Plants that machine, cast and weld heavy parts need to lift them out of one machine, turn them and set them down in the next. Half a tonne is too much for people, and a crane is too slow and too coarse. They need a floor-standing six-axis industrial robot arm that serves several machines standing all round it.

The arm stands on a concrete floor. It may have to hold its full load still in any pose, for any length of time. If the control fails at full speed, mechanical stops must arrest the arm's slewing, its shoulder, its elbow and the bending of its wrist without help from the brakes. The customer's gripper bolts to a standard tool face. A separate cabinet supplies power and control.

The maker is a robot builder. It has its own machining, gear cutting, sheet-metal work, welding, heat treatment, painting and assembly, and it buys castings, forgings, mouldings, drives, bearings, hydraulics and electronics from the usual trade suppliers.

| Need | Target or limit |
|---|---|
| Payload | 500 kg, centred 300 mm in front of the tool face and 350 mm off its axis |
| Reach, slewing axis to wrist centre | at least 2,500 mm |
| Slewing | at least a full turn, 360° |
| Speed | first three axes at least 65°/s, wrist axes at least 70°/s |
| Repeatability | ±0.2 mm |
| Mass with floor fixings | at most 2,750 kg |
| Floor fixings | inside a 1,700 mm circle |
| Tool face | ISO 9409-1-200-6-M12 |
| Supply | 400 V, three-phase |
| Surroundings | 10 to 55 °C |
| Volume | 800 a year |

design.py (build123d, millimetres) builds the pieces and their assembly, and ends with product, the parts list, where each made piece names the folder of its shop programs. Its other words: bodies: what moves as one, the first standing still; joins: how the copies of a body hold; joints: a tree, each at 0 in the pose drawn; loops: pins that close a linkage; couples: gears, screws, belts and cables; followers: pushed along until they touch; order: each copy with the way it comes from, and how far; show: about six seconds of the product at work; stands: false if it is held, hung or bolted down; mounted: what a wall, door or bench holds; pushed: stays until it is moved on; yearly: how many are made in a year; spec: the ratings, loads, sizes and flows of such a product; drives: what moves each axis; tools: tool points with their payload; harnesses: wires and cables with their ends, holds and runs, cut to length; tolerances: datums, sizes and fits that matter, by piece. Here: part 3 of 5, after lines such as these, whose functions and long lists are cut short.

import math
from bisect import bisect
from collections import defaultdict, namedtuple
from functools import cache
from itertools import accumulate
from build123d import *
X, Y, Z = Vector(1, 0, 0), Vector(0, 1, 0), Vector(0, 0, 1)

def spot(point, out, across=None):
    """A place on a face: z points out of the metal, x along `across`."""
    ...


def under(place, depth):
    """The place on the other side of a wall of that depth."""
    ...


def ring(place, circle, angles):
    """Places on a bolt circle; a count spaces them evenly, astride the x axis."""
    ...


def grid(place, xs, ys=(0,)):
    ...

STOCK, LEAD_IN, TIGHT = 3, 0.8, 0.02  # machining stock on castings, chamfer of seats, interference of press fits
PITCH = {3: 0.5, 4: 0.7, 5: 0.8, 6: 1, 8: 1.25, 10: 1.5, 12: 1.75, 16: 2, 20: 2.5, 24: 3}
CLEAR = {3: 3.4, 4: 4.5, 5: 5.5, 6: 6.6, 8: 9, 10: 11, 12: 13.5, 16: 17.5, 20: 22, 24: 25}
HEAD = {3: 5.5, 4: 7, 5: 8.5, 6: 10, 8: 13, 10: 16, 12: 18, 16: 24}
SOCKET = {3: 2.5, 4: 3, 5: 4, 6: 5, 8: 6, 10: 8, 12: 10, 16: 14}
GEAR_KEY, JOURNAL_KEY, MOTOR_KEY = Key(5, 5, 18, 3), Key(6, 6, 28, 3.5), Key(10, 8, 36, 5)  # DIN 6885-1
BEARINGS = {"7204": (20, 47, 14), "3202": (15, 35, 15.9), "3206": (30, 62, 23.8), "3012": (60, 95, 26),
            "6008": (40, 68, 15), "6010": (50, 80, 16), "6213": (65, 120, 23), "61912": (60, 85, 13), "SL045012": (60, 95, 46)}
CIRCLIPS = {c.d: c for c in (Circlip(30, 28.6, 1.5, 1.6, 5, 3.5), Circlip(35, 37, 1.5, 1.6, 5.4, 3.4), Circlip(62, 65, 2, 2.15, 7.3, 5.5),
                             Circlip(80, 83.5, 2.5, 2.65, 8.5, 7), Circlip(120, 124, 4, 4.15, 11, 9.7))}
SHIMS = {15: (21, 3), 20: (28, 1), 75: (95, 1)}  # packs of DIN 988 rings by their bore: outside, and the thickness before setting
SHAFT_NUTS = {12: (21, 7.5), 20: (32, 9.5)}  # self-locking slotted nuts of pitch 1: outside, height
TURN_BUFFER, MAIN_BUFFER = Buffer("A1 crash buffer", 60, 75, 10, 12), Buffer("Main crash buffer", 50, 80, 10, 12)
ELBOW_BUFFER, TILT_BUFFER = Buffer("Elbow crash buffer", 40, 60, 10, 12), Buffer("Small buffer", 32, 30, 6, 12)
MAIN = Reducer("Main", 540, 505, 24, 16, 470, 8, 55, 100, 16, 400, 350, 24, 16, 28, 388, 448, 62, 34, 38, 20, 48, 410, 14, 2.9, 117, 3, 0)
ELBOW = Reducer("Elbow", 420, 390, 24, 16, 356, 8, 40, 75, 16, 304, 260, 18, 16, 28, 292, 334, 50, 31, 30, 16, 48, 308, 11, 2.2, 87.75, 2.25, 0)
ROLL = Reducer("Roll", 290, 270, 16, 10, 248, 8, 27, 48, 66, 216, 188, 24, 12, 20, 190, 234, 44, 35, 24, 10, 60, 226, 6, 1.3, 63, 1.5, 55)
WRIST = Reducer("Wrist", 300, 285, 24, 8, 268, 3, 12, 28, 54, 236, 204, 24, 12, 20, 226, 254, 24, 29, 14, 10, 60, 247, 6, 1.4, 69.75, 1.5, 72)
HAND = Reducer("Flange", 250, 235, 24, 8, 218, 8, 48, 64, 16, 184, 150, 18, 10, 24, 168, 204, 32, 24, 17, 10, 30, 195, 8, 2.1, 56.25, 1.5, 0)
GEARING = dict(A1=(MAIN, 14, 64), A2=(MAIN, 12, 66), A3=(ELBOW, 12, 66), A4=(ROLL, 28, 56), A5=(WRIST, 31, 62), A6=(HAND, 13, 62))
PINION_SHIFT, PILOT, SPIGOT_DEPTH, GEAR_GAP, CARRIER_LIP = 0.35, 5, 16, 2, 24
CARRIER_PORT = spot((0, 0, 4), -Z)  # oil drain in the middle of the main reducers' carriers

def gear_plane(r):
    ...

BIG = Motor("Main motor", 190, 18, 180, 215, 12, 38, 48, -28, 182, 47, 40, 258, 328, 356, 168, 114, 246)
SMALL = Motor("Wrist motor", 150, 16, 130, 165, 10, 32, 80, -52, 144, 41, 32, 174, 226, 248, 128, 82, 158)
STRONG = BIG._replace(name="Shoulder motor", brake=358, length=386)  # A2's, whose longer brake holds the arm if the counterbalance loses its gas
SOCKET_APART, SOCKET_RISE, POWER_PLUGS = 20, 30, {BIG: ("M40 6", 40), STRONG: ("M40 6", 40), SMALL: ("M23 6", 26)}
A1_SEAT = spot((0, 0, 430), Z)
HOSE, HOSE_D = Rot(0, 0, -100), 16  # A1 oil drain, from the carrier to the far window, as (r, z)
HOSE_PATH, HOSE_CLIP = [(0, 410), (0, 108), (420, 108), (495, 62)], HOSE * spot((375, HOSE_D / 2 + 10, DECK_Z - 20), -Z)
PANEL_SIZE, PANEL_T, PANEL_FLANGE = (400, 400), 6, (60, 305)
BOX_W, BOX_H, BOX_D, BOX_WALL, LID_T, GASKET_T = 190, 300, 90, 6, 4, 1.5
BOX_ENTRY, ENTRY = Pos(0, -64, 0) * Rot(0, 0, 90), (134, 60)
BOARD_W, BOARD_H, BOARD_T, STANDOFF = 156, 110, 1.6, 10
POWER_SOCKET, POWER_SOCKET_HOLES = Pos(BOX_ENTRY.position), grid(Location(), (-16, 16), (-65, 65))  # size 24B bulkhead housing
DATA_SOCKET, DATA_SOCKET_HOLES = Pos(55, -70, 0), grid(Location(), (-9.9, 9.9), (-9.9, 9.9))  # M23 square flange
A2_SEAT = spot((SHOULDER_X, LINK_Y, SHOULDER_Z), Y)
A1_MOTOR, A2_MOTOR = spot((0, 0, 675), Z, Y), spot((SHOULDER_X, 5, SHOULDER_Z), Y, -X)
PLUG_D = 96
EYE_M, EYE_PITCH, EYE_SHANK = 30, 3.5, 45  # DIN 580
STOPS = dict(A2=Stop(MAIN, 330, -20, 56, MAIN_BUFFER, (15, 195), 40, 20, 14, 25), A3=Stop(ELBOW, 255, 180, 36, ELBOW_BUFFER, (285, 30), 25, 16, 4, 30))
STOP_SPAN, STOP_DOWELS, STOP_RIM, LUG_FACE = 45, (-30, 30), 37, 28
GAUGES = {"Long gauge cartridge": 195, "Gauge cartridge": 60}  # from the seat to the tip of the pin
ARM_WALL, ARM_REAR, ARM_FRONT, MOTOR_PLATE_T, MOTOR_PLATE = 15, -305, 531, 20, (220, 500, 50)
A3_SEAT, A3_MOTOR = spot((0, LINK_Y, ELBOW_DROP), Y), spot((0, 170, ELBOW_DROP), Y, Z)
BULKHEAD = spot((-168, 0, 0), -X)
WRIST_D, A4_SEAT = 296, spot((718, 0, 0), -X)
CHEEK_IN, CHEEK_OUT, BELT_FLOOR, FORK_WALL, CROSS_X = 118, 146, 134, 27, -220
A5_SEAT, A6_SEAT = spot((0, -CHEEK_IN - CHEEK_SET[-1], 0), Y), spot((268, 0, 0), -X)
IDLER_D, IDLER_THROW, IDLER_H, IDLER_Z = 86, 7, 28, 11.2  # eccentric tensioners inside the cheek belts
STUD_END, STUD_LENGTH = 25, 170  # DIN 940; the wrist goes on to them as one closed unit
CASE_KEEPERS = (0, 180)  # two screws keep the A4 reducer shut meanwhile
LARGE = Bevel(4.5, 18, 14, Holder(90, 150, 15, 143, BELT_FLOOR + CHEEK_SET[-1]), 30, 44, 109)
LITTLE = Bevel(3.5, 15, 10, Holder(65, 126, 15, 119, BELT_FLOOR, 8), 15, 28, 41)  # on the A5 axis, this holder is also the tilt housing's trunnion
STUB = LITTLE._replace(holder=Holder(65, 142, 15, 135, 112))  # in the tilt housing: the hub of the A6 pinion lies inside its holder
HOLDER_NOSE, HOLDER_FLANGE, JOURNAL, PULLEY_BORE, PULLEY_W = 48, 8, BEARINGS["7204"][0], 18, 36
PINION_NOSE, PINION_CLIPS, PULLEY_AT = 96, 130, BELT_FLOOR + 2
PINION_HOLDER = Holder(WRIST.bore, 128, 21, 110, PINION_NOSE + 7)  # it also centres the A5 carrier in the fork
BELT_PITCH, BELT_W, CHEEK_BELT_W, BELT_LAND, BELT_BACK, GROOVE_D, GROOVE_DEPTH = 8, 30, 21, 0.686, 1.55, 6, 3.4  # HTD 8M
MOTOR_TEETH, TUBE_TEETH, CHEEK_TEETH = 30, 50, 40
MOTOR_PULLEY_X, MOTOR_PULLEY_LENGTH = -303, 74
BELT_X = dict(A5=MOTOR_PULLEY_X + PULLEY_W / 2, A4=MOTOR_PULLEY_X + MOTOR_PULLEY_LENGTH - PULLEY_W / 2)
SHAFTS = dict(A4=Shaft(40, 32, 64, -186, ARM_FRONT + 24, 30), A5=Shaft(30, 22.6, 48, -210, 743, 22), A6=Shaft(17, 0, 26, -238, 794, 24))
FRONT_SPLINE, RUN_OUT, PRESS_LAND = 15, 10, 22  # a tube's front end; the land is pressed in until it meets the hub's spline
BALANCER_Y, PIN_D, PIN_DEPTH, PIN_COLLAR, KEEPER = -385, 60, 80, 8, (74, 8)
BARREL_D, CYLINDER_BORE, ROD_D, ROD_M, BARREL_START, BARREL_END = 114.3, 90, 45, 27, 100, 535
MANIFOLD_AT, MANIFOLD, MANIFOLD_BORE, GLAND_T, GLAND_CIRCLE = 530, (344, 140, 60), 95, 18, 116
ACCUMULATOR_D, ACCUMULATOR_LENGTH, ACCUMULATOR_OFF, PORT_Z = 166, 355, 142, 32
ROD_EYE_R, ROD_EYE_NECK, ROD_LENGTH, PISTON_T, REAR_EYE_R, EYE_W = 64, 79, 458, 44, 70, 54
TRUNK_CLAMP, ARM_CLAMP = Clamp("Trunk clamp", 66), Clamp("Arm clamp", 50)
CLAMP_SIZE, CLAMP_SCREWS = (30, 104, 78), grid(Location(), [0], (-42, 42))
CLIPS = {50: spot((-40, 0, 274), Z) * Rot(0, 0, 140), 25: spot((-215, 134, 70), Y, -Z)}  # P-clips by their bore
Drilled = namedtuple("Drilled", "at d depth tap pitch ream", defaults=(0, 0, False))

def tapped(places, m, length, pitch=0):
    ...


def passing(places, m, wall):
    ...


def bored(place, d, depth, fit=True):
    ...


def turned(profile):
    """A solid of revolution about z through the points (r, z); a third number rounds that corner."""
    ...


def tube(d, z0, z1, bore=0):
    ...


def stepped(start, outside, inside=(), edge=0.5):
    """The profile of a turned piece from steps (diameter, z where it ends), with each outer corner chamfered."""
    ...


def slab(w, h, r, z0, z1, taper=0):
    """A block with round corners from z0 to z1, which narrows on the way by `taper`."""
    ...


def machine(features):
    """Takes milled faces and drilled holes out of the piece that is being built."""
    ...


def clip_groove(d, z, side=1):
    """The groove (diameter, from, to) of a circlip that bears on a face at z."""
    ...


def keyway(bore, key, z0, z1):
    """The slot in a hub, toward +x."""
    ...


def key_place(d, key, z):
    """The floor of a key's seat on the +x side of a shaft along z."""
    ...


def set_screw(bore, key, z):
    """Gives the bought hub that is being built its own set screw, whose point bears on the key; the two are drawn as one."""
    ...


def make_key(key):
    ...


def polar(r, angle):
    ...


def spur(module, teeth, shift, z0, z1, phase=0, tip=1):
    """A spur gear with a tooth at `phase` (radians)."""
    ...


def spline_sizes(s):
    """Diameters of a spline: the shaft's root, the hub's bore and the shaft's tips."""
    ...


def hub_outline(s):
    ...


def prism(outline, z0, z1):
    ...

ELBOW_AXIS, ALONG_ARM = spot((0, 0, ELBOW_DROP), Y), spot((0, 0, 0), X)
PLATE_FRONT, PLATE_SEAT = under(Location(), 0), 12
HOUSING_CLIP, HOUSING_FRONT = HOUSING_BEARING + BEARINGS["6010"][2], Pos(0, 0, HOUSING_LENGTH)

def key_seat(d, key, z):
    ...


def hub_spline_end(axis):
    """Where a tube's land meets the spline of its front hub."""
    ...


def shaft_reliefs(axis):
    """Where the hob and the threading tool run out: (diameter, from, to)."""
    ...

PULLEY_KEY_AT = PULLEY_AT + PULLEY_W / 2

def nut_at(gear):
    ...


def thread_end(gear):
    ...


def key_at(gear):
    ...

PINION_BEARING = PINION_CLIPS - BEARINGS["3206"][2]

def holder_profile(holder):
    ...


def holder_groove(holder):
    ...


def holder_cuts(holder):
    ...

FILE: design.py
def make_bearing_holder(holder):
    with BuildPart() as sleeve:
        add(turned(holder_profile(holder)))
        add(tube(holder.d, *holder_groove(holder)[1:], holder_groove(holder)[0]), mode=Mode.SUBTRACT)
        if holder is PINION_HOLDER:
            add(tube(*clip_groove(62, PINION_CLIPS)), mode=Mode.SUBTRACT)
        machine(holder_cuts(holder))
    return sleeve.part


# The A5 pinion reaches through its reducer; z counts as in its holder
PINION_TEETH = (CHEEK_IN - gear_plane(WRIST) - WRIST.gear - 1, CHEEK_IN - gear_plane(WRIST) + 1)
PINION_SEATS = [(36, PINION_TEETH[1], PINION_BEARING), (BEARINGS["3206"][0] + TIGHT, PINION_BEARING, PULLEY_AT), (PULLEY_BORE + TIGHT, PULLEY_AT, PULLEY_AT + PULLEY_W)]
PINION_SHAFT = stepped(PINION_TEETH[0], [(WRIST.module * (GEARING["A5"][1] + 2), PINION_TEETH[1]), *((d, end) for d, _, end in PINION_SEATS)])


def make_a5_pinion_shaft():
    groove, *ends = clip_groove(30, PINION_CLIPS)
    with BuildPart() as gaps:
        add(tube(60, *PINION_TEETH))
        add(spur(WRIST.module, GEARING["A5"][1], 0, *PINION_TEETH, tip=1.1), mode=Mode.SUBTRACT)
    with BuildPart() as shaft:
        add(turned(PINION_SHAFT))
        add([gaps.part, tube(40, *ends, groove)], mode=Mode.SUBTRACT)
        machine([key_seat(PULLEY_BORE, JOURNAL_KEY, PULLEY_KEY_AT)])
    return shaft.part


def pulley_d(teeth):
    return round(teeth * BELT_PITCH / math.pi - 2 * BELT_LAND, 2)


def pulley_grooves(teeth, z0, z1):
    with BuildPart() as grooves:
        with BuildSketch(Plane.XY.offset(z0)):
            with PolarLocations(pulley_d(teeth) / 2 - GROOVE_DEPTH + GROOVE_D / 2 + 1, teeth):
                SlotCenterToCenter(2, GROOVE_D)
        extrude(amount=z1 - z0)
    return grooves.part


# The tubes' pulleys are cups that reach back over the A6 coupling. One runs in the other on two bearings,
# and the pair runs between the motor plate and the forearm's web, so that the belts do not pull on the tubes
CUP_RIMS = {axis: (x - BELT_W / 2 - 1, x + BELT_W / 2 + 1) for axis, x in BELT_X.items()}
CUP_BEARINGS = [("61912", ARM_REAR - PLATE_SEAT), ("61912", -261), ("6008", -205), ("6010", BULKHEAD.position.X)]
CUP_SEATS = [(BEARINGS[size][0] + TIGHT, z, z + BEARINGS[size][2]) for size, z in CUP_BEARINGS]
CUP_HUBS = dict(A5=(SHAFTS["A5"].start - 2, CUP_SEATS[2][2]), A4=(SHAFTS["A4"].start - 2, CUP_SEATS[3][2]))


def cup_profile(axis):
    rear, middle, inner, front = CUP_SEATS
    (rim, rim_end), (floor, end), d, bore = CUP_RIMS[axis], CUP_HUBS[axis], pulley_d(TUBE_TEETH), spline_sizes(SHAFTS[axis])[1]
    if axis == "A5":
        return stepped(rear[1], [rear[::2], (66, rim), (d, rim_end), (66, middle[1]), middle[::2], (57, inner[1] - 2), (46, inner[1]), inner[::2]], [(49, floor), (bore, end)])
    return stepped(rim, [(d, rim_end), (80, floor + 7), (57, front[1]), front[::2]],
                   [(BEARINGS["61912"][1], middle[2] + 1), (71, inner[1] - 2), (BEARINGS["6008"][1], inner[2]), (61, floor), (bore, end)])


def make_tube_pulley(axis):
    with BuildPart() as pulley:
        add(turned(cup_profile(axis)))
        add(pulley_grooves(TUBE_TEETH, CUP_RIMS[axis][0] - 1, CUP_RIMS[axis][1] + 1), mode=Mode.SUBTRACT)
        add(prism(hub_outline(SHAFTS[axis]), CUP_HUBS[axis][0] - 1, CUP_HUBS[axis][1] + 1), mode=Mode.SUBTRACT, clean=False)
    return pulley.part


# ==== Counterbalance

EYE_BEARING = BEARINGS["SL045012"]
PIN_END = PIN_COLLAR + EYE_BEARING[2]
PIN = stepped(-PIN_DEPTH, [(PIN_D + 3 * TIGHT, 0), (KEEPER[0], PIN_COLLAR), (PIN_D, PIN_END - 0.5)], edge=1)
PIN_CUTS = passing([Pos(0, 0, PIN_END)], 12, PIN_END + PIN_DEPTH)
EYE_CUTS = [bored(Pos(0, 0, EYE_W / 2), EYE_BEARING[1] - 9, EYE_W + 0.5, False), bored(Pos(0, 0, EYE_W / 2), EYE_BEARING[1] - 2 * TIGHT, (EYE_W + EYE_BEARING[2]) / 2)]
BOTTOM_AT = BARREL_START - 20
ROD_EYE_END = spot((ROD_EYE_NECK, 0, 0), X)
ROD_EYE_CUTS = [*EYE_CUTS, *tapped([ROD_EYE_END], ROD_M, 38, 2)]


def make_balancer_pin():
    with BuildPart() as pin:
        add(turned(PIN))
        machine(PIN_CUTS)
    return pin.part


def make_keeper_plate():
    with BuildPart() as keeper:
        add(tube(KEEPER[0], 0, KEEPER[1], CLEAR[12]))
    return keeper.part


def bearing_eye(radius, neck, width, cuts):
    with BuildPart() as eye:
        with BuildSketch() as outline:
            Circle(radius)
            Rectangle(neck, width, align=(Align.MIN, Align.CENTER))
            fillet(outline.vertices().filter_by(lambda v: 0 < v.X < radius), 16)
        extrude(amount=EYE_W / 2, both=True)
        machine(cuts)
    return eye.part


def make_rod_eye():
    return bearing_eye(ROD_EYE_R, ROD_EYE_NECK, 60, ROD_EYE_CUTS)


def make_rear_eye():
    return bearing_eye(REAR_EYE_R, BOTTOM_AT, 96, EYE_CUTS)


BOTTOM = stepped(BOTTOM_AT, [(124, BARREL_START), (CYLINDER_BORE - 0.2, BARREL_START + 4)], edge=1)
BREATHER = spot((0, 38, BOTTOM_AT), -Z)  # vents the air behind the piston
BOTTOM_CUTS = [Drilled(BREATHER, 8, 27, 10, 1)]


def make_cylinder_bottom():
    with BuildPart() as bottom:
        add(turned(BOTTOM))
        machine(BOTTOM_CUTS)
    return bottom.part


# A cone at the mouth, as wide as the manifold's bore, leads the piston seal in
BARREL = [(CYLINDER_BORE / 2, BARREL_START), (BARREL_D / 2, BARREL_START), (BARREL_D / 2, BARREL_END), (MANIFOLD_BORE / 2, BARREL_END), (CYLINDER_BORE / 2, BARREL_END - 7)]


def make_cylinder_barrel():
    with BuildPart() as barrel:
        add(turned(BARREL))
    return barrel.part


MANIFOLD_FRONT = Pos(0, 0, MANIFOLD[2])
MANIFOLD_ENDS = [spot((s * MANIFOLD[0] / 2, 0, PORT_Z), X * s) for s in (1, -1)]
ACCUMULATOR_PORTS = grid(under(Location(), 0), (ACCUMULATOR_OFF, -ACCUMULATOR_OFF))
SERVICE_PORTS = grid(MANIFOLD_FRONT, (-104, 104))  # gauge, filling valve
MANIFOLD_CUTS = [
    bored(MANIFOLD_FRONT, MANIFOLD_BORE, MANIFOLD[2] + 0.5), bored(under(Location(), 0), BARREL_D + 0.4, BARREL_END - MANIFOLD_AT, False), *tapped(ring(MANIFOLD_FRONT, GLAND_CIRCLE, 8), 10, 20),
    *(Drilled(p, 16, (MANIFOLD[0] - CYLINDER_BORE) / 2 + 2, 16, 1.5) for p in MANIFOLD_ENDS), *(Drilled(p, ROD_M, 28, 20, 2) for p in ACCUMULATOR_PORTS), *(Drilled(p, 16, 26, 16, 1.5) for p in SERVICE_PORTS)]


def make_manifold():
    quarter = [(MANIFOLD[0] / 2, 30), (50, MANIFOLD[1] / 2)]
    half = quarter + [(-x, y) for x, y in quarter[::-1]]
    with BuildPart() as block:
        with BuildSketch() as outline:
            Polygon(*half, *[(-x, -y) for x, y in half], align=None)
            fillet(outline.vertices(), 10)
        extrude(amount=MANIFOLD[2])
        machine(MANIFOLD_CUTS)
    return block.part


GLAND_BORE = ROD_D + 0.4  # rod and piston run on guide bands, and touch no metal
GLAND = stepped(-GLAND_T, [(MANIFOLD_BORE - 0.08, 0), (MANIFOLD[1] - 4, GLAND_T)], [(GLAND_BORE, GLAND_T)], 1)
# Grooves: diameter, from, to; those of the bands are to ISO 10766
GLAND_RING, ROD_BAND, ROD_SEAL, ROD_WIPER = (90.2, -11, -7), (50, -14.7, -5), (53, 0, 7), (53, 11, 15)
PISTON_SEAL, PISTON_BANDS = (80, 18, 26), [(85, 4.3, 14), (85, 30, 39.7)]
GLAND_SCREWS = ring(Pos(0, 0, GLAND_T), GLAND_CIRCLE, 8)


def make_gland():
    with BuildPart() as gland:
        add(turned(GLAND))
        add([tube(100, *GLAND_RING[1:], GLAND_RING[0]), tube(*ROD_BAND), tube(*ROD_SEAL), tube(*ROD_WIPER)], mode=Mode.SUBTRACT)
        machine(passing(GLAND_SCREWS, 10, GLAND_T))
    return gland.part


SPIGOT_D, SPIGOT_LENGTH = 32, 12  # centres the piston on the rod, and carries an O-ring
PISTON = stepped(0, [(CYLINDER_BORE - 0.5, PISTON_T)], [(ROD_M - 2, PISTON_T - SPIGOT_LENGTH - 1), (SPIGOT_D, PISTON_T)], 1)
PISTON_CUTS = tapped([under(Location(), 0)], ROD_M, PISTON_T - SPIGOT_LENGTH + 3, 2)
ROD_ENDS = (-ROD_EYE_NECK - ROD_LENGTH, -ROD_EYE_NECK)
ROD_SHOULDERS = (ROD_ENDS[0] - SPIGOT_LENGTH, ROD_ENDS[1])
ROD_PROFILE = stepped(ROD_ENDS[0] - PISTON_T, [(ROD_M, ROD_SHOULDERS[0]), (SPIGOT_D - 0.06, ROD_ENDS[0]), (ROD_D - 0.1, ROD_ENDS[1]), (ROD_M, ROD_ENDS[1] + 31)], edge=1.5)
ROD_RELIEFS = [(ROD_M - 3, ROD_SHOULDERS[0] - 4, ROD_SHOULDERS[0]), (ROD_M - 3, ROD_ENDS[1], ROD_ENDS[1] + 4)]
ROD_RING = (SPIGOT_D - 3, ROD_ENDS[0] - 7.7, ROD_ENDS[0] - 5)


def make_piston():
    with BuildPart() as piston:
        add(turned(PISTON))
        add([tube(100, z0, z1, d) for d, z0, z1 in (PISTON_SEAL, *PISTON_BANDS)], mode=Mode.SUBTRACT)
        machine(PISTON_CUTS)
    return piston.part


def make_piston_rod():
    with BuildPart() as rod:
        add(turned(ROD_PROFILE))
        add([tube(SPIGOT_D + 2, z0, z1, d) for d, z0, z1 in (*ROD_RELIEFS, ROD_RING)], mode=Mode.SUBTRACT)
    return rod.part


# ==== Bought reducers, with their insides

def race(r):
    """Bore, outside and width of a reducer's two angular-contact main bearings."""
    return r.race, r.seat, r.plate / 2


def crank_sizes(r):
    """Diameters of a crank's journal, its taper bearing, its eccentric and the disc's hole."""
    return [round(r.cranks * k) for k in (0.4, 0.66, 0.62, 0.82)]


def crank_places(r, first=0):
    return [Pos(*polar(r.cranks, math.radians(first + 120 * k))) for k in range(3)]


def hub_threads(r):
    screws = [Drilled(p, r.hub_m, r.hub_thread, r.hub_thread, PITCH[r.hub_m]) for p in ring(under(Location(), 0), r.hub_circle, r.hub_count)]
    return screws + ([Drilled(CARRIER_PORT, 16, 16, 16, 1.5)] if r is MAIN else [])


def case_holes(r):
    """Diameters and angles of the holes in a case's flange: for its screws, and for dowels or keeper screws between them."""
    dowels = [(s.dowel, [a + b for a in s.blocks for b in STOP_DOWELS]) for s in STOPS.values() if s.reducer is r]
    return [(CLEAR[r.case_m], r.case_count), *dowels, *([(CLEAR[6], CASE_KEEPERS)] if r is ROLL else [])]


def make_reducer_case(r):
    neck, seat, top = r.seat + 10, r.seat, r.plate + 2 * r.disc
    with BuildPart() as case:
        add(turned(stepped(r.lip, [(neck, r.flange0), (r.od, r.flange1), (r.spigot - 0.2, r.flange1 + r.guide), (neck, top + r.hold)], [(seat, r.plate), (r.pin_circle, top), (seat, top + r.hold)], LEAD_IN)))
        add(tube(r.od, r.flange1 + 5.3, r.flange1 + 10.7, r.spigot - 6.4), mode=Mode.SUBTRACT)
        add([p * tube(r.pin_d, r.plate - 1, top + 1) for p in ring(Rot(0, 0, 180 / r.pins), r.pin_circle, r.pins)], mode=Mode.SUBTRACT)
        add([p * tube(d, r.flange0, r.flange1) for d, angles in case_holes(r) for p in ring(Location(), r.case_circle, angles)], mode=Mode.SUBTRACT)
    return case.part


def make_case_o_ring(r):
    return make_o_ring(r.spigot - 6.4, 4)


def make_ring_pins(r):
    with BuildPart() as pins:
        with BuildSketch(Plane.XY.offset(r.plate)):
            with PolarLocations(r.pin_circle / 2, r.pins):
                Circle(r.pin_d / 2 - 0.01)
        extrude(amount=2 * r.disc)
    return pins.part


def make_main_ring(r, outer):
    """One ring of a main bearing, from the side that faces the discs; the rollers are left out."""
    bore, outside, width = race(r)
    near, far = (bore / 2 + (outside - bore) * k / 8 + (0.12 if outer else -0.12) for k in (1.4, 2.8))
    with BuildPart() as part:
        add(turned([(near, 0), (outside / 2, 0), (outside / 2, width - 0.5), (far, width - 0.5)] if outer else [(bore / 2, 0.5), (near, 0.5), (far, width), (bore / 2, width)]))
    return part.part


def make_output_seal(r):
    return make_shaft_seal(r.hub, r.seat, min(r.plate / 2 - r.lip - 1, 15))


def make_carrier(r):
    bore, _, width = race(r)
    _, taper, _, hole = crank_sizes(r)
    with BuildPart() as carrier:
        add(turned(stepped(0, [(r.hub - 0.2, r.plate - width), (bore, r.plate)], [(r.bore, CARRIER_LIP), (round(0.8 * r.cranks), r.plate)] if r.bore else ())))
        add([p * tube(hole - 2 * r.throw - 2, r.plate, r.plate + 2 * r.disc) for p in crank_places(r, 60)])
        add([p * tube(taper, r.plate - width, r.plate) for p in crank_places(r)], mode=Mode.SUBTRACT)
        add([h.at * tube(h.d, -h.depth, 0) for h in hub_threads(r)], mode=Mode.SUBTRACT)
        if r is MAIN:
            add([CARRIER_PORT * tube(34, 0, 5), tube(10, 6, r.plate)], mode=Mode.SUBTRACT)
    return carrier.part


def make_hold_flange(r):
    bore, _, width = race(r)
    start = r.plate + 2 * r.disc
    with BuildPart() as flange:
        add(turned(stepped(start, [(bore, start + width), (r.hub, start + r.hold)], [(round(0.9 * r.cranks), start + r.hold)])))
        add([p * tube(crank_sizes(r)[1], start, start + r.hold) for p in crank_places(r)], mode=Mode.SUBTRACT)
    return flange.part


def make_crank_bearings(r):
    journal, taper, *_ = crank_sizes(r)
    width = race(r)[2]
    with BuildPart() as bearings:
        add([p * tube(taper, z, z + width, journal + 0.12) for p in crank_places(r) for z in (r.plate - width, r.plate + 2 * r.disc)])
    return bearings.part


def make_cycloid_disc(r):
    """The lobes follow the pins' path as the disc sees it, less a pin's radius and the play."""
    def point(t):
        path = r.pin_circle / 2 * complex(*polar(1, t)) - r.throw * complex(*polar(1, r.pins * t))
        outward = r.pin_circle / 2 * complex(*polar(1, t)) - r.pins * r.throw * complex(*polar(1, r.pins * t))
        p = path - outward / abs(outward) * (r.pin_d / 2 + 0.15)
        return Vector(p.real, p.imag, 0.2)
    lobe = 2 * math.pi / (r.pins - 1)
    edges = [Edge.make_spline([point(lobe * (k + share)) for share in (0, 0.05, 0.13, 0.3, 0.5, 0.7, 0.87, 0.95, 1)], [Vector(polar(1, lobe * i + math.pi / 2)) for i in (k, k + 1)]) for k in range(r.pins - 1)]
    with BuildPart() as disc:
        extrude(Face(Wire(edges)), r.disc - 0.4, Z, clean=False)
        add([tube(round(0.95 * r.cranks), 0, r.disc), *(p * tube(crank_sizes(r)[3], 0, r.disc) for p in crank_places(r) + crank_places(r, 60))], mode=Mode.SUBTRACT, clean=False)
    return disc.part


def make_needle_cages(r):
    *_, cam, hole = crank_sizes(r)
    with BuildPart() as cages:
        add([p * tube(hole, 0.5, r.disc - 0.5, cam + 0.16) for p in crank_places(r)])
    return cages.part


def pinion_shift(axis):
    return PINION_SHIFT if GEARING[axis][1] < 17 else 0

def make_crankshaft(axis):
    """Two opposed eccentrics between two journals, with the spur gear on the end."""
    r, _, teeth = GEARING[axis]
    journal, _, cam, _ = crank_sizes(r)
    with BuildPart() as crank:
        add(tube(journal, r.plate - race(r)[2] + 1, gear_plane(r) + 1))
        add([Pos(s * r.throw, 0) * tube(cam, z + 0.1, z + r.disc - 0.1) for s, z in ((1, r.plate), (-1, r.plate + r.disc))])
        add(spur(r.module, teeth, -pinion_shift(axis), gear_plane(r), gear_plane(r) + r.gear, math.pi + math.pi / teeth), clean=False)
    return crank.part


def motor_distance(axis):
    seat, face = dict(A1=(A1_SEAT, A1_MOTOR), A2=(A2_SEAT, A2_MOTOR), A3=(A3_SEAT, A3_MOTOR))[axis]
    return (face.position - seat.position).length


def make_input_pinion(axis):
    """The reducer's input gear, with a keyed socket for the shaft that drives it."""
    r, teeth, _ = GEARING[axis]
    start, neck = gear_plane(r) - 1, gear_plane(r) + r.gear + 2
    if axis == "A6":
        end, d, bore, depth, key = A6_SEAT.position.X - key_at(STUB) + PULLEY_W / 2, 38, PULLEY_BORE, PULLEY_W + 0.5, JOURNAL_KEY
    else:
        end, d, bore, depth, key = motor_distance(axis) - 7, 55, BIG.shaft, BIG.stub - 6.5, MOTOR_KEY
    with BuildPart() as pinion:
        add(spur(r.module, teeth, pinion_shift(axis), start, neck), clean=False)
        add(turned(stepped(neck, [(d, end)])), clean=False)
        add([tube(bore, end - depth, end), keyway(bore, key, end - depth, end)], mode=Mode.SUBTRACT, clean=False)
        if key is MOTOR_KEY:
            set_screw(bore, key, end - 20)
    return pinion.part


def make_hollow_pinion():
    """The input gear of A4, with a splined socket for its tube and a seat for the seal on the next."""
    s, start, neck = SHAFTS["A4"], gear_plane(ROLL) - 1, gear_plane(ROLL) + ROLL.gear + 2
    collar, floor, land = (A4_SEAT.position.X - x for x in (ARM_FRONT + HOUSING_CLIP, s.end + 1, hub_spline_end("A4")))
    with BuildPart() as pinion:
        add(spur(ROLL.module, GEARING["A4"][1], 0, start, neck), clean=False)
        add(turned(stepped(neck, [(56, collar), (BEARINGS["6010"][0] + TIGHT, land + PRESS_LAND)], [(s.bore, floor - 5), (37, land), (s.d, land + PRESS_LAND)])), clean=False)
        add([tube(s.bore, start, neck + 1), tube(spline_sizes(s)[1], floor, land + 1)], mode=Mode.SUBTRACT, clean=False)
        add(prism(hub_outline(s), floor, land + 1), mode=Mode.SUBTRACT, clean=False)
    return pinion.part


# ==== Bought servomotors

def socket_mouths(m):
    """Power socket, then resolver socket; the plugs come out toward the flange."""
    return [spot((m.side / 2 + SOCKET_RISE, s * SOCKET_APART, m.sockets), -Z) for s in (-1, 1)]


def octagon(side, corner, z0, z1):
    with BuildPart() as bar:
        with BuildSketch(Plane.XY.offset(z0)) as outline:
            Rectangle(side, side)
            chamfer(outline.vertices(), corner)
        extrude(amount=z1 - z0)
    return bar.part


def make_motor_housing(m):
    with BuildPart() as housing:
        add([turned(stepped(-5, [(m.spigot - 0.1, -4), (m.spigot - 3.2, -1.3), (m.spigot - 0.1, 1)], edge=0.2)), slab(m.square, m.square, 14, 0, m.flange), octagon(m.side - 5, m.corner - 1.5, m.flange, m.brake)])
        # End shields and brake housing stand proud of the stator tube
        add([octagon(m.side, m.corner, a, b) for a, b in ((m.flange, m.front), (m.back - 12, m.back + 8), (m.back + 10, m.brake))])
        add(turned([(0, m.brake), (m.stator / 2 - 6, m.brake), (m.stator / 2 - 10, m.length, 8), (0, m.length)]))
        add([p * tube(9, 0, 5) for p in ring(Pos(0, 0, m.brake), m.stator + 2, 4)])
        for mouth, d in zip(socket_mouths(m), (POWER_PLUGS[m][1], 26)):
            add([mouth * tube(d, -46, 0, 0), mouth * Pos(0, 0, -32) * Rot(0, -90, 0) * slab(28, 28, 4, -6, SOCKET_RISE + 1)])
        add(turned(stepped(-6, [(m.shaft + 4, 6), (m.shaft + 42, m.front - 6), (m.stator, m.back - 6), (62, m.back + 12), (m.stator - 10, m.brake - 6), (60, m.length - 4)], edge=0.1)), mode=Mode.SUBTRACT)
        machine([Drilled(p, CLEAR[m.m], m.flange + 1) for p in ring(Pos(0, 0, m.flange), m.circle, 4)])
    return housing.part


def make_motor_o_ring(m):
    return make_o_ring(m.spigot - 3.2, 2)


def make_motor_stator(m):
    with BuildPart() as stator:
        with BuildSketch(Plane.XY.offset(m.front + 12)):
            Circle(m.stator / 2)
            Circle(m.rotor / 2 + 0.8, mode=Mode.SUBTRACT)
            with PolarLocations(m.rotor / 2, 12):
                Rectangle(8, 3, mode=Mode.SUBTRACT)
        extrude(amount=m.back - m.front - 36)
        # End turns of the winding
        add(turned([(m.rotor / 2 + 5, m.front - 3, 4), (m.stator / 2 - 5, m.front - 3, 4), (m.stator / 2 - 5, m.back - 9, 4), (m.rotor / 2 + 5, m.back - 9, 4)]))
    return stator.part


def make_motor_rotor(m):
    """Shaft, magnets, brake disc and the resolver's rotor."""
    steps = [(m.shaft, 0), (m.shaft + 2, m.front - 5.9), (m.shaft + 10, m.front + 12), (m.rotor, m.back - 24), (38, m.back - 4.1), (30, m.back + 18), (m.rotor, m.back + 24), (26, m.brake - 2), (34, m.length - 8)]
    with BuildPart() as rotor:
        add(turned(stepped(-m.stub, steps)))
        add(key_place(m.shaft, MOTOR_KEY, m.key) * make_key(MOTOR_KEY), mode=Mode.SUBTRACT)
    return rotor.part


def make_motor_bearings(m):
    with BuildPart() as bearings:
        add([tube(m.shaft + 42, 6.2, m.front - 6, m.shaft + 2.1), tube(62, m.back - 4, m.back + 12, 30.1)])
    return bearings.part


def make_motor_brake(m):
    r = m.stator / 2 - 5
    with BuildPart() as brake:
        add(turned([(20, m.back + 12.2), (r, m.back + 12.2), (r, m.brake - 6.2), (20, m.brake - 6.2), (20, m.back + 24.2), (m.rotor / 2 + 1, m.back + 24.2), (m.rotor / 2 + 1, m.back + 17.8), (20, m.back + 17.8)]))
    return brake.part


def make_motor_resolver(m):
    with BuildPart() as resolver:
        add(tube(60, m.brake - 4, m.length - 6, 35))
    return resolver.part


# ==== Standard parts

def hexagon(flats, z0, z1):
    with BuildPart() as bar:
        with BuildSketch(Plane.XY.offset(z0)):
            RegularPolygon(flats / 2, 6, major_radius=False)
        extrude(amount=z1 - z0)
    return bar.part


def make_cap_screw(m, length):
    with BuildPart() as screw:
        add(turned([(0, -length), (m / 2 - 0.4, -length), (m / 2, 0.4 - length), (m / 2, 0), (HEAD[m] / 2, 0), (HEAD[m] / 2, 0.9 * m), (HEAD[m] / 2 - 0.1 * m, m), (0, m)]))
        add(hexagon(SOCKET[m], 0.45 * m, m), mode=Mode.SUBTRACT)
    return screw.part


def make_button_screw(length):
    with BuildPart() as screw:
        add(turned([(0, -length), (2.6, -length), (3, 0.4 - length), (3, 0), (5.25, 0), (5.25, 0.6), (3.6, 3.3, 2), (0, 3.3)]))
        add(hexagon(4, 1, 4), mode=Mode.SUBTRACT)
    return screw.part


def make_foot_bolt():
    with BuildPart() as bolt:
        add([turned(stepped(-60, [(24, 1)])), hexagon(36, 0, 15)])
    return bolt.part


def make_nut(m, flats, height):
    with BuildPart() as nut:
        add(hexagon(flats, 0, height))
        add(tube(m, 0, height), mode=Mode.SUBTRACT)
    return nut.part


def make_shaft_nut(m):
    d, height = SHAFT_NUTS[m]
    with BuildPart() as nut:
        add(turned(stepped(0, [(m + 7, 1), (d, height - 3), (m + 7, height)], [(m, height)], 0.3)))
        add([p * slab(3, 4, 0, 0, height) for p in ring(Location(), d + 1.2, 4)], mode=Mode.SUBTRACT)
    return nut.part


def make_round(d, length, bore=0):
    """Washers, rings, dowels and studs."""
    with BuildPart() as part:
        add(tube(d, 0, length, bore) if bore else turned(stepped(0, [(d, length)], edge=1)))
    return part.part


def make_stud():
    with BuildPart() as stud:
        add(turned(stepped(-STUD_END, [(ROLL.case_m, STUD_LENGTH)], edge=LEAD_IN)))
    return stud.part


def make_flatted_pin(d, length, seated):
    """Beyond its seat it is a diamond, relieved toward the round pin of the pair: it stops the piece from turning, and lets the holes' distance be 0.28 out."""
    land, play = 0.15 * d, 0.1
    with BuildPart() as pin:
        with BuildSketch(Plane.XY.offset(seated)):
            Polygon(*((s * x, s * y) for s in (1, -1) for x, y in ((land / 2, -d / 2), (0.35 * d, 0), (land / 2, d / 2))), align=None)
        extrude(amount=length - seated)
        add(make_round(d - play, length), mode=Mode.INTERSECT)
        add(tube(d, 0, seated) & make_round(d, length))
    return pin.part


def make_eye_bolt():
    with BuildPart() as bolt:
        add(turned([(0, -EYE_SHANK), (EYE_M / 2, -EYE_SHANK), (EYE_M / 2, 0), (32.5, 0), (32.5, 11), (19, 22), (0, 22)]))
        with Locations(spot((0, 0, 55), Y)):
            Torus(42, 12)
    return bolt.part


def make_thread_plug():
    with BuildPart() as plug:
        add(turned(stepped(-16, [(EYE_M, 0), (38, 3)])))
        add(hexagon(10, -6, 3), mode=Mode.SUBTRACT)
    return plug.part


def make_shaft_circlip(c, hole=2, wide=4, gap=4.2):
    r, across = c.groove / 2, (gap + wide) / 2
    with BuildPart() as clip:
        with BuildSketch() as outline:
            with Locations((0, 0.2 * c.back)):
                Circle(r + 0.8 * c.back)
            with Locations((-across, -0.6 * r), (across, -0.6 * r)):
                Rectangle(wide, r + c.lug, align=(Align.CENTER, Align.MAX))
            Circle(r + c.lug, mode=Mode.INTERSECT)
            Circle(r, mode=Mode.SUBTRACT)
            Rectangle(gap, r + 2 * c.lug, align=(Align.CENTER, Align.MAX), mode=Mode.SUBTRACT)
            fillet(outline.vertices(), 0.15 * c.back)
            down = math.sqrt((r + c.lug - hole) ** 2 - across ** 2)
            with Locations((-across, -down), (across, -down)):
                Circle(hole / 2, mode=Mode.SUBTRACT)
        extrude(amount=c.t)
    return clip.part


def make_guide_band(outside, bore):
    with BuildPart() as band:
        with BuildSketch():
            Circle(outside / 2)
            Circle(bore / 2, mode=Mode.SUBTRACT)
            Rectangle(outside, 2, align=(Align.MIN, Align.CENTER), mode=Mode.SUBTRACT)
        extrude(amount=9.5)
    return band.part


def make_bore_circlip(c):
    r = c.groove / 2
    eyes = r - c.lug / 2 - 0.2
    with BuildPart() as clip:
        with BuildSketch():
            Circle(r)
            with Locations((0.2 * c.back, 0)):
                Circle(r - 0.8 * c.back, mode=Mode.SUBTRACT)
            with Locations(*(polar(eyes, s * c.lug / eyes) for s in (1, -1))):
                Circle(c.lug / 2)
                Circle(c.lug / 5, mode=Mode.SUBTRACT)
            Rectangle(c.d, 1.1 * c.lug, align=(Align.MIN, Align.CENTER), mode=Mode.SUBTRACT)
        extrude(amount=c.t)
    return clip.part


def make_bearing_ring(size, outer):
    bore, outside, width = BEARINGS[size]
    wall = (outside - bore) / 2
    land, groove = (outside / 2 - 0.3 * wall, outside / 2 - 0.18 * wall) if outer else (bore / 2 + 0.3 * wall, outside / 2 - 0.18 * wall - 0.05)
    edge, back = (width / 4, outside / 2) if outer else (width / 4 + 0.05, bore / 2)
    with BuildPart() as part:
        add(turned([(back, 0), (land, 0), (land, edge), (groove, edge), (groove, width - edge), (land, width - edge), (land, width), (back, width)][::-1 if outer else 1]))
    return part.part


def make_shaft_seal(shaft, outside, width):
    a, b = shaft / 2, outside / 2
    with BuildPart() as seal:
        add(turned([(a + 0.6, 0), (b, 0), (b, width), (b - 0.9, width), (b - 0.9, width / 3), (a + 1.6, width / 3), (a + 1.6, 0.8 * width), (a - 0.3, 0.8 * width), (a - 0.3, 0.6 * width)]))
    return seal.part


def make_piston_seal():
    root, start, end = PISTON_SEAL
    with BuildPart() as seal:
        add(turned([(root / 2, 0), (CYLINDER_BORE / 2 - 1.5, 0), (CYLINDER_BORE / 2 + 1, (end - start) / 2), (CYLINDER_BORE / 2 - 1.5, end - start), (root / 2, end - start)]))
    return seal.part


def make_rod_seal(back, start, end):
    with BuildPart() as seal:
        add(turned([(ROD_D / 2 + 1.2, 0), (back / 2, 0), (back / 2, end - start), (ROD_D / 2 + 1.2, end - start), (ROD_D / 2 - 0.9, (end - start) / 2)]))
    return seal.part


def make_o_ring(groove, cord):
    with BuildPart() as part:
        Torus(groove / 2 + 0.43 * cord, cord / 2)
    return part.part


def make_oil_plug():
    with BuildPart() as plug:
        add(turned(stepped(-12, [(16, 0), (21, 4)])))
        add(hexagon(8, -3, 4), mode=Mode.SUBTRACT)
    return plug.part


def make_core_plug():
    """Its ribs, 0.5 proud when free, are drawn pressed flat."""
    r = PLUG_D / 2
    with BuildPart() as plug:
        add(turned([(0, 0), (r - 3, 0), (r - 3, -12), (r - 1, -12), (r + 2 * TIGHT, -10), (r + 2 * TIGHT, 0), (r + 5, 0), (r + 4, 3), (0, 4)]))
    return plug.part


def make_buffer(b):
    with BuildPart() as buffer:
        add(turned([(0, -b.stud), (b.m / 2, -b.stud), (b.m / 2, 0), (b.d / 2, 0), (b.d / 2, b.length, 3), (0, b.length)]))
    return buffer.part


def make_gauge_cartridge(length):
    """The mastering gauge takes the place of its cap and pushes its pin out; body, pin and cap are drawn as one."""
    with BuildPart() as cartridge:
        add([turned(stepped(-length, [(4, 5 - length), (14, -12), (16, 1)], edge=1)), hexagon(19, 0, 6), turned(stepped(6, [(16, 18)], edge=1))])
    return cartridge.part


def make_drain_hose():
    port, (knee, end) = A1_SEAT * CARRIER_PORT, (Vector(r, 0, z) for r, z in HOSE_PATH[-2:])
    with BuildPart() as hose:
        with BuildLine(Plane.XZ) as path:
            FilletPolyline(*HOSE_PATH, radius=100)
        with BuildSketch(Plane.XY.offset(HOSE_PATH[0][1])):
            Circle(HOSE_D / 2)
            Circle(5, mode=Mode.SUBTRACT)
        sweep(path=path.line)
        add(port * (tube(16, -12, 0) + hexagon(22, 0, port.position.Z - HOSE_PATH[0][1]) - tube(10, -13, 30)))
        add(spot(end, end - knee, Y) * hexagon(19, -2, 16))
    return hose.part


def make_burst_disc():
    with BuildPart() as plug:
        add([tube(16, -12, 0), hexagon(22, 0, 12)])
        add([tube(6, -12, 2), tube(6, 2.5, 12)], mode=Mode.SUBTRACT)
    return plug.part


def make_pulley(teeth, belt, bore, key, length):
    d, width = pulley_d(teeth), belt + 6
    with BuildPart() as pulley:
        add(tube(d, 0, width))
        add(pulley_grooves(teeth, 0, width), mode=Mode.SUBTRACT)
        add([tube(d + 6, 0, 1.5), tube(d + 6, width - 1.5, width), tube(bore + 20, 0, length)])
        add([tube(bore, 0, length), keyway(bore, key, 0, length)], mode=Mode.SUBTRACT)
        set_screw(bore, key, length / 2 + 4)
    return pulley.part


def make_belt(first, second, centres, width):
    """A toothed belt round two pulleys, the first at the origin."""
    r1, r2 = (n * BELT_PITCH / (2 * math.pi) for n in (first, second))
    wrap = math.acos((r2 - r1) / centres)
    run = centres * math.sin(wrap)
    half = r1 * wrap + run + r2 * (math.pi - wrap)

    def point(s, out):
        side, s = (1 if s % (2 * half) <= half else -1), half - abs(s % (2 * half) - half)
        share = min(max((s - r1 * wrap) / run, 0), 1)
        angle = min(s / r1, wrap) + max(s - r1 * wrap - run, 0) / r2
        radius = r1 + share * (r2 - r1) + out
        return (share * centres - radius * math.cos(angle), side * radius * math.sin(angle), -width / 2)
    count, tooth = round(2 * half / BELT_PITCH), [(-2.8, 0), (-2.3, 1.6), (-1, 3), (1, 3), (2.3, 1.6), (2.8, 0)]
    inside = Wire.make_polygon([point(2 * half * k / count + s, -BELT_LAND - depth) for k in range(count) for s, depth in tooth])
    a, b, c, d = (point(s, BELT_BACK) for s in (-r1 * wrap, r1 * wrap, r1 * wrap + run, -r1 * wrap - run))
    back = Wire([Edge.make_three_point_arc(a, point(0, BELT_BACK), b), Edge.make_line(b, c), Edge.make_three_point_arc(c, point(half, BELT_BACK), d), Edge.make_line(d, a)])
    with BuildPart() as belt:
        extrude(Face(back, [inside]), width, Z, clean=False)
    return belt.part


def make_tension_roller():
    """Turning its eccentric hub takes up 1.8 mm of belt; the ring that runs is drawn in one with the hub."""
    with BuildPart() as roller:
        add([tube(28, 0, IDLER_H), Pos(IDLER_THROW, 0) * tube(IDLER_D, 3, IDLER_H - 0.5)])
        add(tube(8.2, 0, IDLER_H), mode=Mode.SUBTRACT)
    return roller.part


def make_coupling():
    end, front, shaft = ARM_REAR - MOTOR_PLATE_T + SMALL.stub, CUP_HUBS["A5"][0] - 2, SHAFTS["A6"]
    with BuildPart() as coupling:
        add(turned(stepped(MOTOR_PULLEY_X, [(46, front)], [(SMALL.shaft, end), (spline_sizes(shaft)[1], front)])))
        add(keyway(SMALL.shaft, MOTOR_KEY, MOTOR_PULLEY_X, end), mode=Mode.SUBTRACT)
        add(prism(hub_outline(shaft), end - 1, front + 1), mode=Mode.SUBTRACT, clean=False)
        set_screw(SMALL.shaft, MOTOR_KEY, end - 22)
    return coupling.part


def make_accumulator():
    r, end = ACCUMULATOR_D / 2, ACCUMULATOR_LENGTH
    with BuildPart() as vessel:
        add(turned([(6, -18), (ROD_M / 2, -18), (ROD_M / 2, 0), (22, 0), (22, 30), (r, 30, r - 24), (r, end - 16, r - 20), (16, end - 16), (16, end), (0, end),
                    (0, end - 26), (r - 9, end - 26, r - 24), (r - 9, 40, r - 28), (6, 40)]))
        add(hexagon(50, 0, 18))
        add(tube(12, -18, 41), mode=Mode.SUBTRACT)
    return vessel.part


def make_pressure_gauge():
    with BuildPart() as gauge:
        add([tube(16, -12, 0), hexagon(20, 0, 14), turned([(0, 14), (25, 14), (25, 40, 2), (22, 40), (22, 37), (0, 37)])])
    return gauge.part


def make_filling_valve():
    with BuildPart() as valve:
        add([tube(16, -12, 0), hexagon(22, 0, 9), turned(stepped(9, [(14, 14), (20, 30)]))])
    return valve.part


def make_breather():
    with BuildPart() as breather:
        add([tube(8, -8, 0), hexagon(10, 0, 4), tube(9, 4, 12)])
        add(tube(4, -8, 10), mode=Mode.SUBTRACT)
    return breather.part


def make_conduit_clamp(clamp):
    w, length, height = CLAMP_SIZE
    with BuildPart() as block:
        add(slab(w, length, 8, 0, height))
        add(spot((0, 0, height / 2), X) * tube(clamp.bore, -w, w), mode=Mode.SUBTRACT)
        add([p * tube(CLEAR[8], 0, height) for p in CLAMP_SCREWS], mode=Mode.SUBTRACT)
    return block.part


def clip_eye(bore):
    return Pos(0, bore / 2 + 10, bore / 2 + 2)


def make_p_clip(bore):
    with BuildPart() as clip:
        add(Pos(0, bore / 4, 0) * slab(20, bore / 2 + 20, 0, 0, 2))
        add(clip_eye(bore) * ALONG_ARM * tube(bore + 4, -10, 10, bore))
        add(tube(CLEAR[6], 0, 2), mode=Mode.SUBTRACT)
    return clip.part


def make_grommet():
    with BuildPart() as grommet:
        for grow, z0, z1, mode in ((0, -PANEL_T, BOX_WALL + 4, Mode.ADD), (10, -PANEL_T - 3, -PANEL_T, Mode.ADD), (-6, -20, 20, Mode.SUBTRACT)):
            add(slab(ENTRY[0] + grow, ENTRY[1] + grow, (ENTRY[1] + grow) / 2, z0, z1), mode=mode)
    return grommet.part


def make_standoff():
    with BuildPart() as standoff:
        add([hexagon(5.5, 0, STANDOFF), tube(3, -5, 0)])
        add(tube(3, 2, STANDOFF), mode=Mode.SUBTRACT)
    return standoff.part


def make_power_socket():
    with BuildPart() as socket:
        add([slab(43, 140, 4, 0, 4), slab(43, 120, 5, 4, 28), slab(34, 110, 3, -LID_T - 8, 0)])
        add([p * tube(CLEAR[4], 0, 4) for p in POWER_SOCKET_HOLES], mode=Mode.SUBTRACT)
        add(slab(36, 112, 3, 14, 28), mode=Mode.SUBTRACT)
    return socket.part


def make_power_plug():
    with BuildPart() as plug:
        add([slab(36, 112, 3, 15, 28), slab(43, 120, 8, 28, 92, 2), spot((0, -55, 62), -Y) * hexagon(36, 0, 22), spot((0, -55, 62), -Y) * tube(32, 22, 38)])
    return plug.part


def make_data_socket():
    with BuildPart() as socket:
        add([slab(26, 26, 3, 0, 3), tube(20, -LID_T - 6, 20)])
        add([p * tube(CLEAR[3], 0, 3) for p in DATA_SOCKET_HOLES], mode=Mode.SUBTRACT)
    return socket.part


def make_data_plug():
    with BuildPart() as plug:
        add(turned(stepped(8, [(27, 30), (24, 62), (18, 72)], [(20, 20), (0, 72)])))
    return plug.part


# ==== Parts list

ORANGE, BLACK, STEEL, DARK = "#d9702e paint", "#1d1d1f paint", "steel", "blackened steel"
PIECES = {}


def made(material, finish, *names):
    PIECES.update({name: {"folder": name.lower().replace(" ", "_"), "material": material, "finish": finish} for name in names})


def bought(name, what, material=None, finish=None, threads=(), **more):
    PIECES[name] = {"bought": what, **({"material": material, "finish": finish} if material else {}), **({"threads": list(threads)} if threads else {}), **more}


def male(m, start, end, pitch=0):
    return {"male": True, "d": m, "pitch": pitch or PITCH[m], "from": [0, 0, start], "to": [0, 0, end]}


def female(features):
    return [{"male": False, "d": f.d, "pitch": f.pitch, "from": f.at.position, "to": (f.at * Pos(0, 0, -f.tap)).position} for f in features if isinstance(f, Drilled) and f.tap]


made("ductile iron", ORANGE, "Base", "Rotating column", "Link arm", "Wrist fork")
made("aluminium A356", ORANGE, "Forearm", "Tilt housing", "Cheek cover")
made("aluminium A356", BLACK, "Connection box")
made("aluminium 6061-T6", ORANGE, "Motor plate", "Wrist input housing")
made("steel DC01", BLACK, "Left drum half", "Right drum half", "Motor box lid", "Converter box lid")
made("mild steel S235", BLACK, "Seam strap", "Connection panel", "Shoulder cable bracket", "Elbow cable bracket", "Keeper plate")
made("structural steel S355", "grey paint", "Bed plate")
made("structural steel S355", BLACK, "A2 stop block", "A3 stop block", "Trailing stop bracket", "Rear eye", "Rod eye", "Cylinder bottom", "Cylinder barrel", "Manifold")
made("alloy steel 42CrMo4", DARK, "Tool flange", "Balancer pin", "Trailing stop")
made("alloy steel 42CrMo4", STEEL, "A4 drive tube", "A5 drive tube")
made("alloy steel 42CrMo4", "chrome", "Piston rod")
made("case-hardening steel 16MnCr5", STEEL, "A5 bevel gear", "A6 bevel gear", "A5 bevel shaft", "A6 bevel shaft", "A6 input bevel shaft", "A5 pinion shaft", "A6 drive shaft")
made("steel C45", DARK, "A5 bearing holder", "A6 bearing holder", "A6 input bearing holder", "Pinion bearing holder", "A4 tube pulley", "A5 tube pulley", "Nut bar")
made("cast iron", DARK, "Gland", "Piston")
made("rubber NBR", "black rubber", "Lid gasket")
made("FR4", "green", "Resolver converter board")
PIECES["Piston rod"]["threads"] = [male(ROD_M, ROD_RELIEFS[0][1], ROD_ENDS[0] - PISTON_T, 2), male(ROD_M, ROD_ENDS[1] + 4, ROD_ENDS[1] + 31, 2)]
BEVEL_UNITS = {"A5": LARGE, "A6": LITTLE, "A6 input": STUB}
for name, gear in BEVEL_UNITS.items():
    PIECES[f"{name} bevel shaft"]["threads"] = [male(JOURNAL, nut_at(gear), thread_end(gear), 1)]
PIECES["A6 drive shaft"]["threads"] = [male(12, shaft_reliefs("A6")[1][2], SHAFTS["A6"].end, 1)]
PIECES["Piston"]["threads"], PIECES["Rod eye"]["threads"] = female(PISTON_CUTS), female(ROD_EYE_CUTS)

# N m without end: of torque, and of tilting moment on the main bearings
REDUCER_RATINGS = {MAIN: (12000, 35000), ELBOW: (10500, 16000), ROLL: (3700, 6000), WRIST: (3700, 4000), HAND: (1900, 4400)}
for r, (torque, moment) in REDUCER_RATINGS.items():
    unit = f"two-stage cycloidal reducer {r.od}, {torque} N m, with angular contact main bearings for {moment / 1000:g} kN m of tilt"
    bought(f"{r.name} reducer case", unit, "alloy steel", DARK)
    bought(f"{r.name} reducer carrier", unit, "alloy steel", STEEL, female(hub_threads(r)))
    for part in ("seal", "O-ring"):
        bought(f"{r.name} reducer {part}", unit, "rubber", "black rubber")
    for part in ("ring pins", "bearing outer ring", "bearing inner ring", "hold flange", "crank bearings", "cycloid disc", "needle cages"):
        bought(f"{r.name} reducer {part}", unit, "bearing steel", STEEL)
    for axis in [a for a in GEARING if GEARING[a][0] is r]:
        bought(f"{axis} reducer crankshaft", unit, "alloy steel", STEEL)
        if r is not WRIST:
            bought(f"{axis} input pinion", unit, "alloy steel", STEEL)

MOTOR_TORQUE = {BIG: (50, 130), STRONG: (50, 130), SMALL: (21, 48)}  # N m that it holds without end, and at peak
for m, unit, grams in (
        (BIG, "AC servo motor 190, 50 N m at standstill, 11 kW (29 N m) at 3600 rpm, 400 V 28 A, with 24 V holding brake 100 N m and resolver", (9000, 16500, 13500, 1000, 4700, 300)),
        (STRONG, "AC servo motor 190, 50 N m at standstill, 11 kW (29 N m) at 3600 rpm, 400 V 28 A, with 24 V holding brake 150 N m and resolver", (9700, 16500, 13600, 1000, 7000, 300)),
        (SMALL, "AC servo motor 150, 21 N m at standstill, 5.3 kW (14 N m) at 3600 rpm, 400 V 12 A, with 24 V holding brake 36 N m and resolver", (4200, 6700, 5500, 700, 2000, 200))):
    for part, g in zip(("housing", "stator", "rotor", "bearings", "brake", "resolver"), grams):
        bought(f"{m.name} {part}", unit, "aluminium" if part == "housing" else "steel", dict(housing=BLACK, stator="copper").get(part, STEEL), grams=g)
for m in (BIG, STRONG):
    bought(f"{m.name} O-ring", PIECES[f"{m.name} housing"]["bought"], "rubber", "black rubber", grams=2)

# Bearings outside the oil rooms are sealed and greased for life
for size in BEARINGS:
    for part in ("inner", "outer"):
        bought(f"Bearing {size} {part} ring", "{} bearing {}, {} x {} x {}".format({"6": "deep groove ball", "7": "angular contact ball", "3": "double-row angular contact ball", "S": "cylindrical roller"}[size[0]], size, *BEARINGS[size]), "bearing steel", STEEL)
for size in ("17x23x3", "18x47x7", "30x37x4", "36x62x7", "50x68x8", "55x72x8", "65x90x10"):
    bought(f"Shaft seal {size}", f"rotary shaft seal {size.replace('x', ' x ')}, type A, nbr", "rubber", "black rubber")
bought("Needle bearing", "drawn cup needle bearing HK1712, 17 x 23 x 12, greased", "bearing steel", STEEL)
for c in CIRCLIPS.values():
    bought(f"Circlip {c.d}", f"{'shaft circlip DIN 471' if c.groove < c.d else 'bore circlip DIN 472'} {c.d} x {c.t:g}, groove {c.groove:g} x {c.slot:g}", "spring steel", DARK)
for bore, (outside, t) in SHIMS.items():
    bought(f"Shim ring {bore}", f"shim rings {bore} x {outside} x {t}, steel, DIN 988, chosen in steps of 0.1", "steel", STEEL)
for m, (outside, height) in SHAFT_NUTS.items():
    bought(f"Shaft nut M{m}", f"self-locking slotted round nut M{m}x1, {outside} x {height:g}", "steel", "zinc steel", female([Drilled(Pos(0, 0, height), m, height, height, 1)]))
bought("Gear key", "parallel key DIN6885 A 5 x 5 x 18, steel C45", "steel", STEEL)
bought("Journal key", "parallel key DIN6885 A 6 x 6 x 28, steel C45", "steel", STEEL)
bought("Motor key", "parallel key DIN6885 A 10 x 8 x 36, steel C45", "steel", STEEL)
bought("Motor pulley", f"timing pulley HTD 8M, {MOTOR_TEETH} teeth, {BELT_W} mm belt, bore 32, keyway and set screw", "steel", STEEL)
bought("Cheek pulley", f"timing pulley 8M, {CHEEK_TEETH} teeth, {CHEEK_BELT_W} mm belt, bore 18, keyway and set screw", "steel", STEEL)
bought("Motor belt", f"high-power timing belt HTD 8M, aramid cords, 8 mm pitch, {BELT_W} wide, endless, 640 long, 80 teeth, for 2100 N of pull", "rubber", "black rubber", flexible=True)
bought("Cheek belt", f"high-power timing belt 8M, polyurethane with carbon cords, 8 mm pitch, {CHEEK_BELT_W} wide, endless, 760 long, 95 teeth, for 2100 N of pull", "rubber", "black rubber", flexible=True)
bought("Tension roller", f"eccentric belt tension roller {IDLER_D} x 25, throw {IDLER_THROW}, sealed bearing, for M8", "steel", STEEL, grams=650)
bought("Shaft coupling", "sleeve coupling 46 x 89, finished to order: spline 17 x 0.6 x 26 at 25 degrees, and bore 32 with keyway and set screw", "steel", DARK)
bought("Wrist stud", f"stud bolt DIN940 M10 x {STUD_LENGTH}, class 10.9", "steel", DARK, [male(10, 0, -STUD_END), male(10, STUD_LENGTH - 32, STUD_LENGTH)])
bought("Wrist nut", "ISO4032 M10", "steel", DARK)
bought("Foot bolt", "ISO4017 M24x60")
bought("Foot washer", "ISO7089 M24")
bought("Anchor stud", "chemical anchor rod M20, the part above the floor", "steel", "zinc steel", [male(20, 0, 75)])
bought("Anchor washer", "ISO7089 M20")
bought("Anchor nut", "ISO4032 M20")
bought("Foot dowel", "ISO2338 20x50")
bought("Flatted pin", "locating pin with flats, 20 x 50, hardened", "steel", STEEL)
bought("Plate dowel", "ISO2338 10x30")
bought("Drum screw", "ISO7380 M6x8", "steel", DARK)
bought("Pinion holder screw", "ISO7380 M6x12", "steel", DARK)
bought("Eye bolt", "eye bolt DIN580 M30, 3200 kg, steel C15E, zinc-plated", "steel", "zinc steel", [male(EYE_M, 0, -EYE_SHANK, EYE_PITCH)])
bought("Thread plug", "threaded protection plug M30, polyethylene", "LDPE", "#d9702e plastic", [male(EYE_M, 0, -16, EYE_PITCH)])
for name, length in GAUGES.items():
    bought(name, f"spring plunger M16x1.5 with gauge pin 4 and cap, {length} long, stroke 10", "steel", "stainless steel", [male(16, 0, -12, 1.5)])
bought("Drain hose", "oil drain hose DN10, NBR, with swivel nipple M16x1.5, sealing ring and screw cap", "rubber", "black rubber", [male(16, z := (A1_SEAT * CARRIER_PORT).position.Z, z + 12, 1.5)])
bought("Oil plug", "screw plug DIN908 M16x1.5, steel, hexagon socket 8, with sealing ring", "steel", "zinc steel", [male(16, 0, -12, 1.5)])
bought("Core plug", "ribbed hole plug 96, polyethylene", "LDPE", "black plastic")
for b, kilojoules in ((TURN_BUFFER, 13), (MAIN_BUFFER, 7.7), (ELBOW_BUFFER, 4), (TILT_BUFFER, 0.9)):
    bought(b.name, f"single-use crash buffer {b.d} x {b.length}, {kilojoules:g} kJ, steel crush tube with polyurethane cap, stud M{b.m}", "steel", ORANGE, [male(b.m, 0, -b.stud)])
bought("Accumulator", "bladder accumulator 4 l, 330 bar, nitrogen at 100 bar, M27x2", "steel", BLACK, [male(ROD_M, 0, -18, 2)])
bought("Bonded seal", "bonded seal M27, 27.2 x 36 x 2, nitrile, 400 bar", "steel", "zinc steel")
bought("Burst disc", "burst disc plug M16x1.5, opens at 315 bar, with sealing ring", "steel", "zinc steel", [male(16, 0, -12, 1.5)])
bought("Pressure gauge", "pressure gauge 50, 0 to 400 bar, back entry M16x1.5 with sealing ring", "steel", "stainless steel", [male(16, 0, -12, 1.5)], grams=160)
bought("Filling valve", "hydraulic test and filling coupling M16x1.5, 400 bar, with sealing ring", "steel", "zinc steel", [male(16, 0, -12, 1.5)])
bought("Breather", "sintered bronze breather M8x1", "bronze", "brass", [male(8, 0, -8, 1)])
bought("Piston seal", "piston seal 90 x 80 x 8, 400 bar, NBR", "rubber", "black rubber")
bought("Rod seal", "rod seal 45 x 53 x 7, 400 bar, NBR", "rubber", "black rubber")
bought("Rod wiper", "rod wiper 45 x 53 x 4, NBR", "rubber", "black rubber")
bought("Rod band", "guide band 9.7 x 2.5, bronze-filled PTFE, cut for a rod of 45", "PTFE", "brown plastic")
bought("Piston band", "guide band 9.7 x 2.5, bronze-filled PTFE, cut for a bore of 90", "PTFE", "brown plastic")
bought("Rod O-ring", "ORING 29x2")
bought("Gland O-ring", "ORING 90x3")
bought("Pinion holder O-ring", "ORING 69x2")
bought("A5 holder O-ring", "ORING 87x2")
bought("A6 holder O-ring", "ORING 62x2")
for clamp in (TRUNK_CLAMP, ARM_CLAMP):
    bought(clamp.name, f"hinged conduit clamp {clamp.bore}, polyamide, two M8", "PA6", "black plastic")
for bore in (*CLIPS, HOSE_D):
    bought(f"P-clip {bore}", f"rubber-lined P-clip DIN3016, {bore} x 20, for M6", "steel", "black rubber")
bought("Grommet", "oval rubber cable grommet 134 x 60", "rubber", "black rubber")
bought("Earth screw", "ISO4762 M6x12", "steel", "zinc steel")
bought("Earth washer", "serrated contact washer M8, 8.2 x 18 x 1.4", "steel", "zinc steel")
bought("Standoff", "hexagon standoff M3 x 10, male and female", "brass", "brass", [male(3, 0, -5), {"male": False, "d": 3, "pitch": 0.5, "from": [0, 0, STANDOFF], "to": [0, 0, 2]}])
bought("Motor power socket", "heavy-duty bulkhead socket 24B, six modules of 6 pins, 690 V 40 A", "aluminium", "grey paint", grams=520)
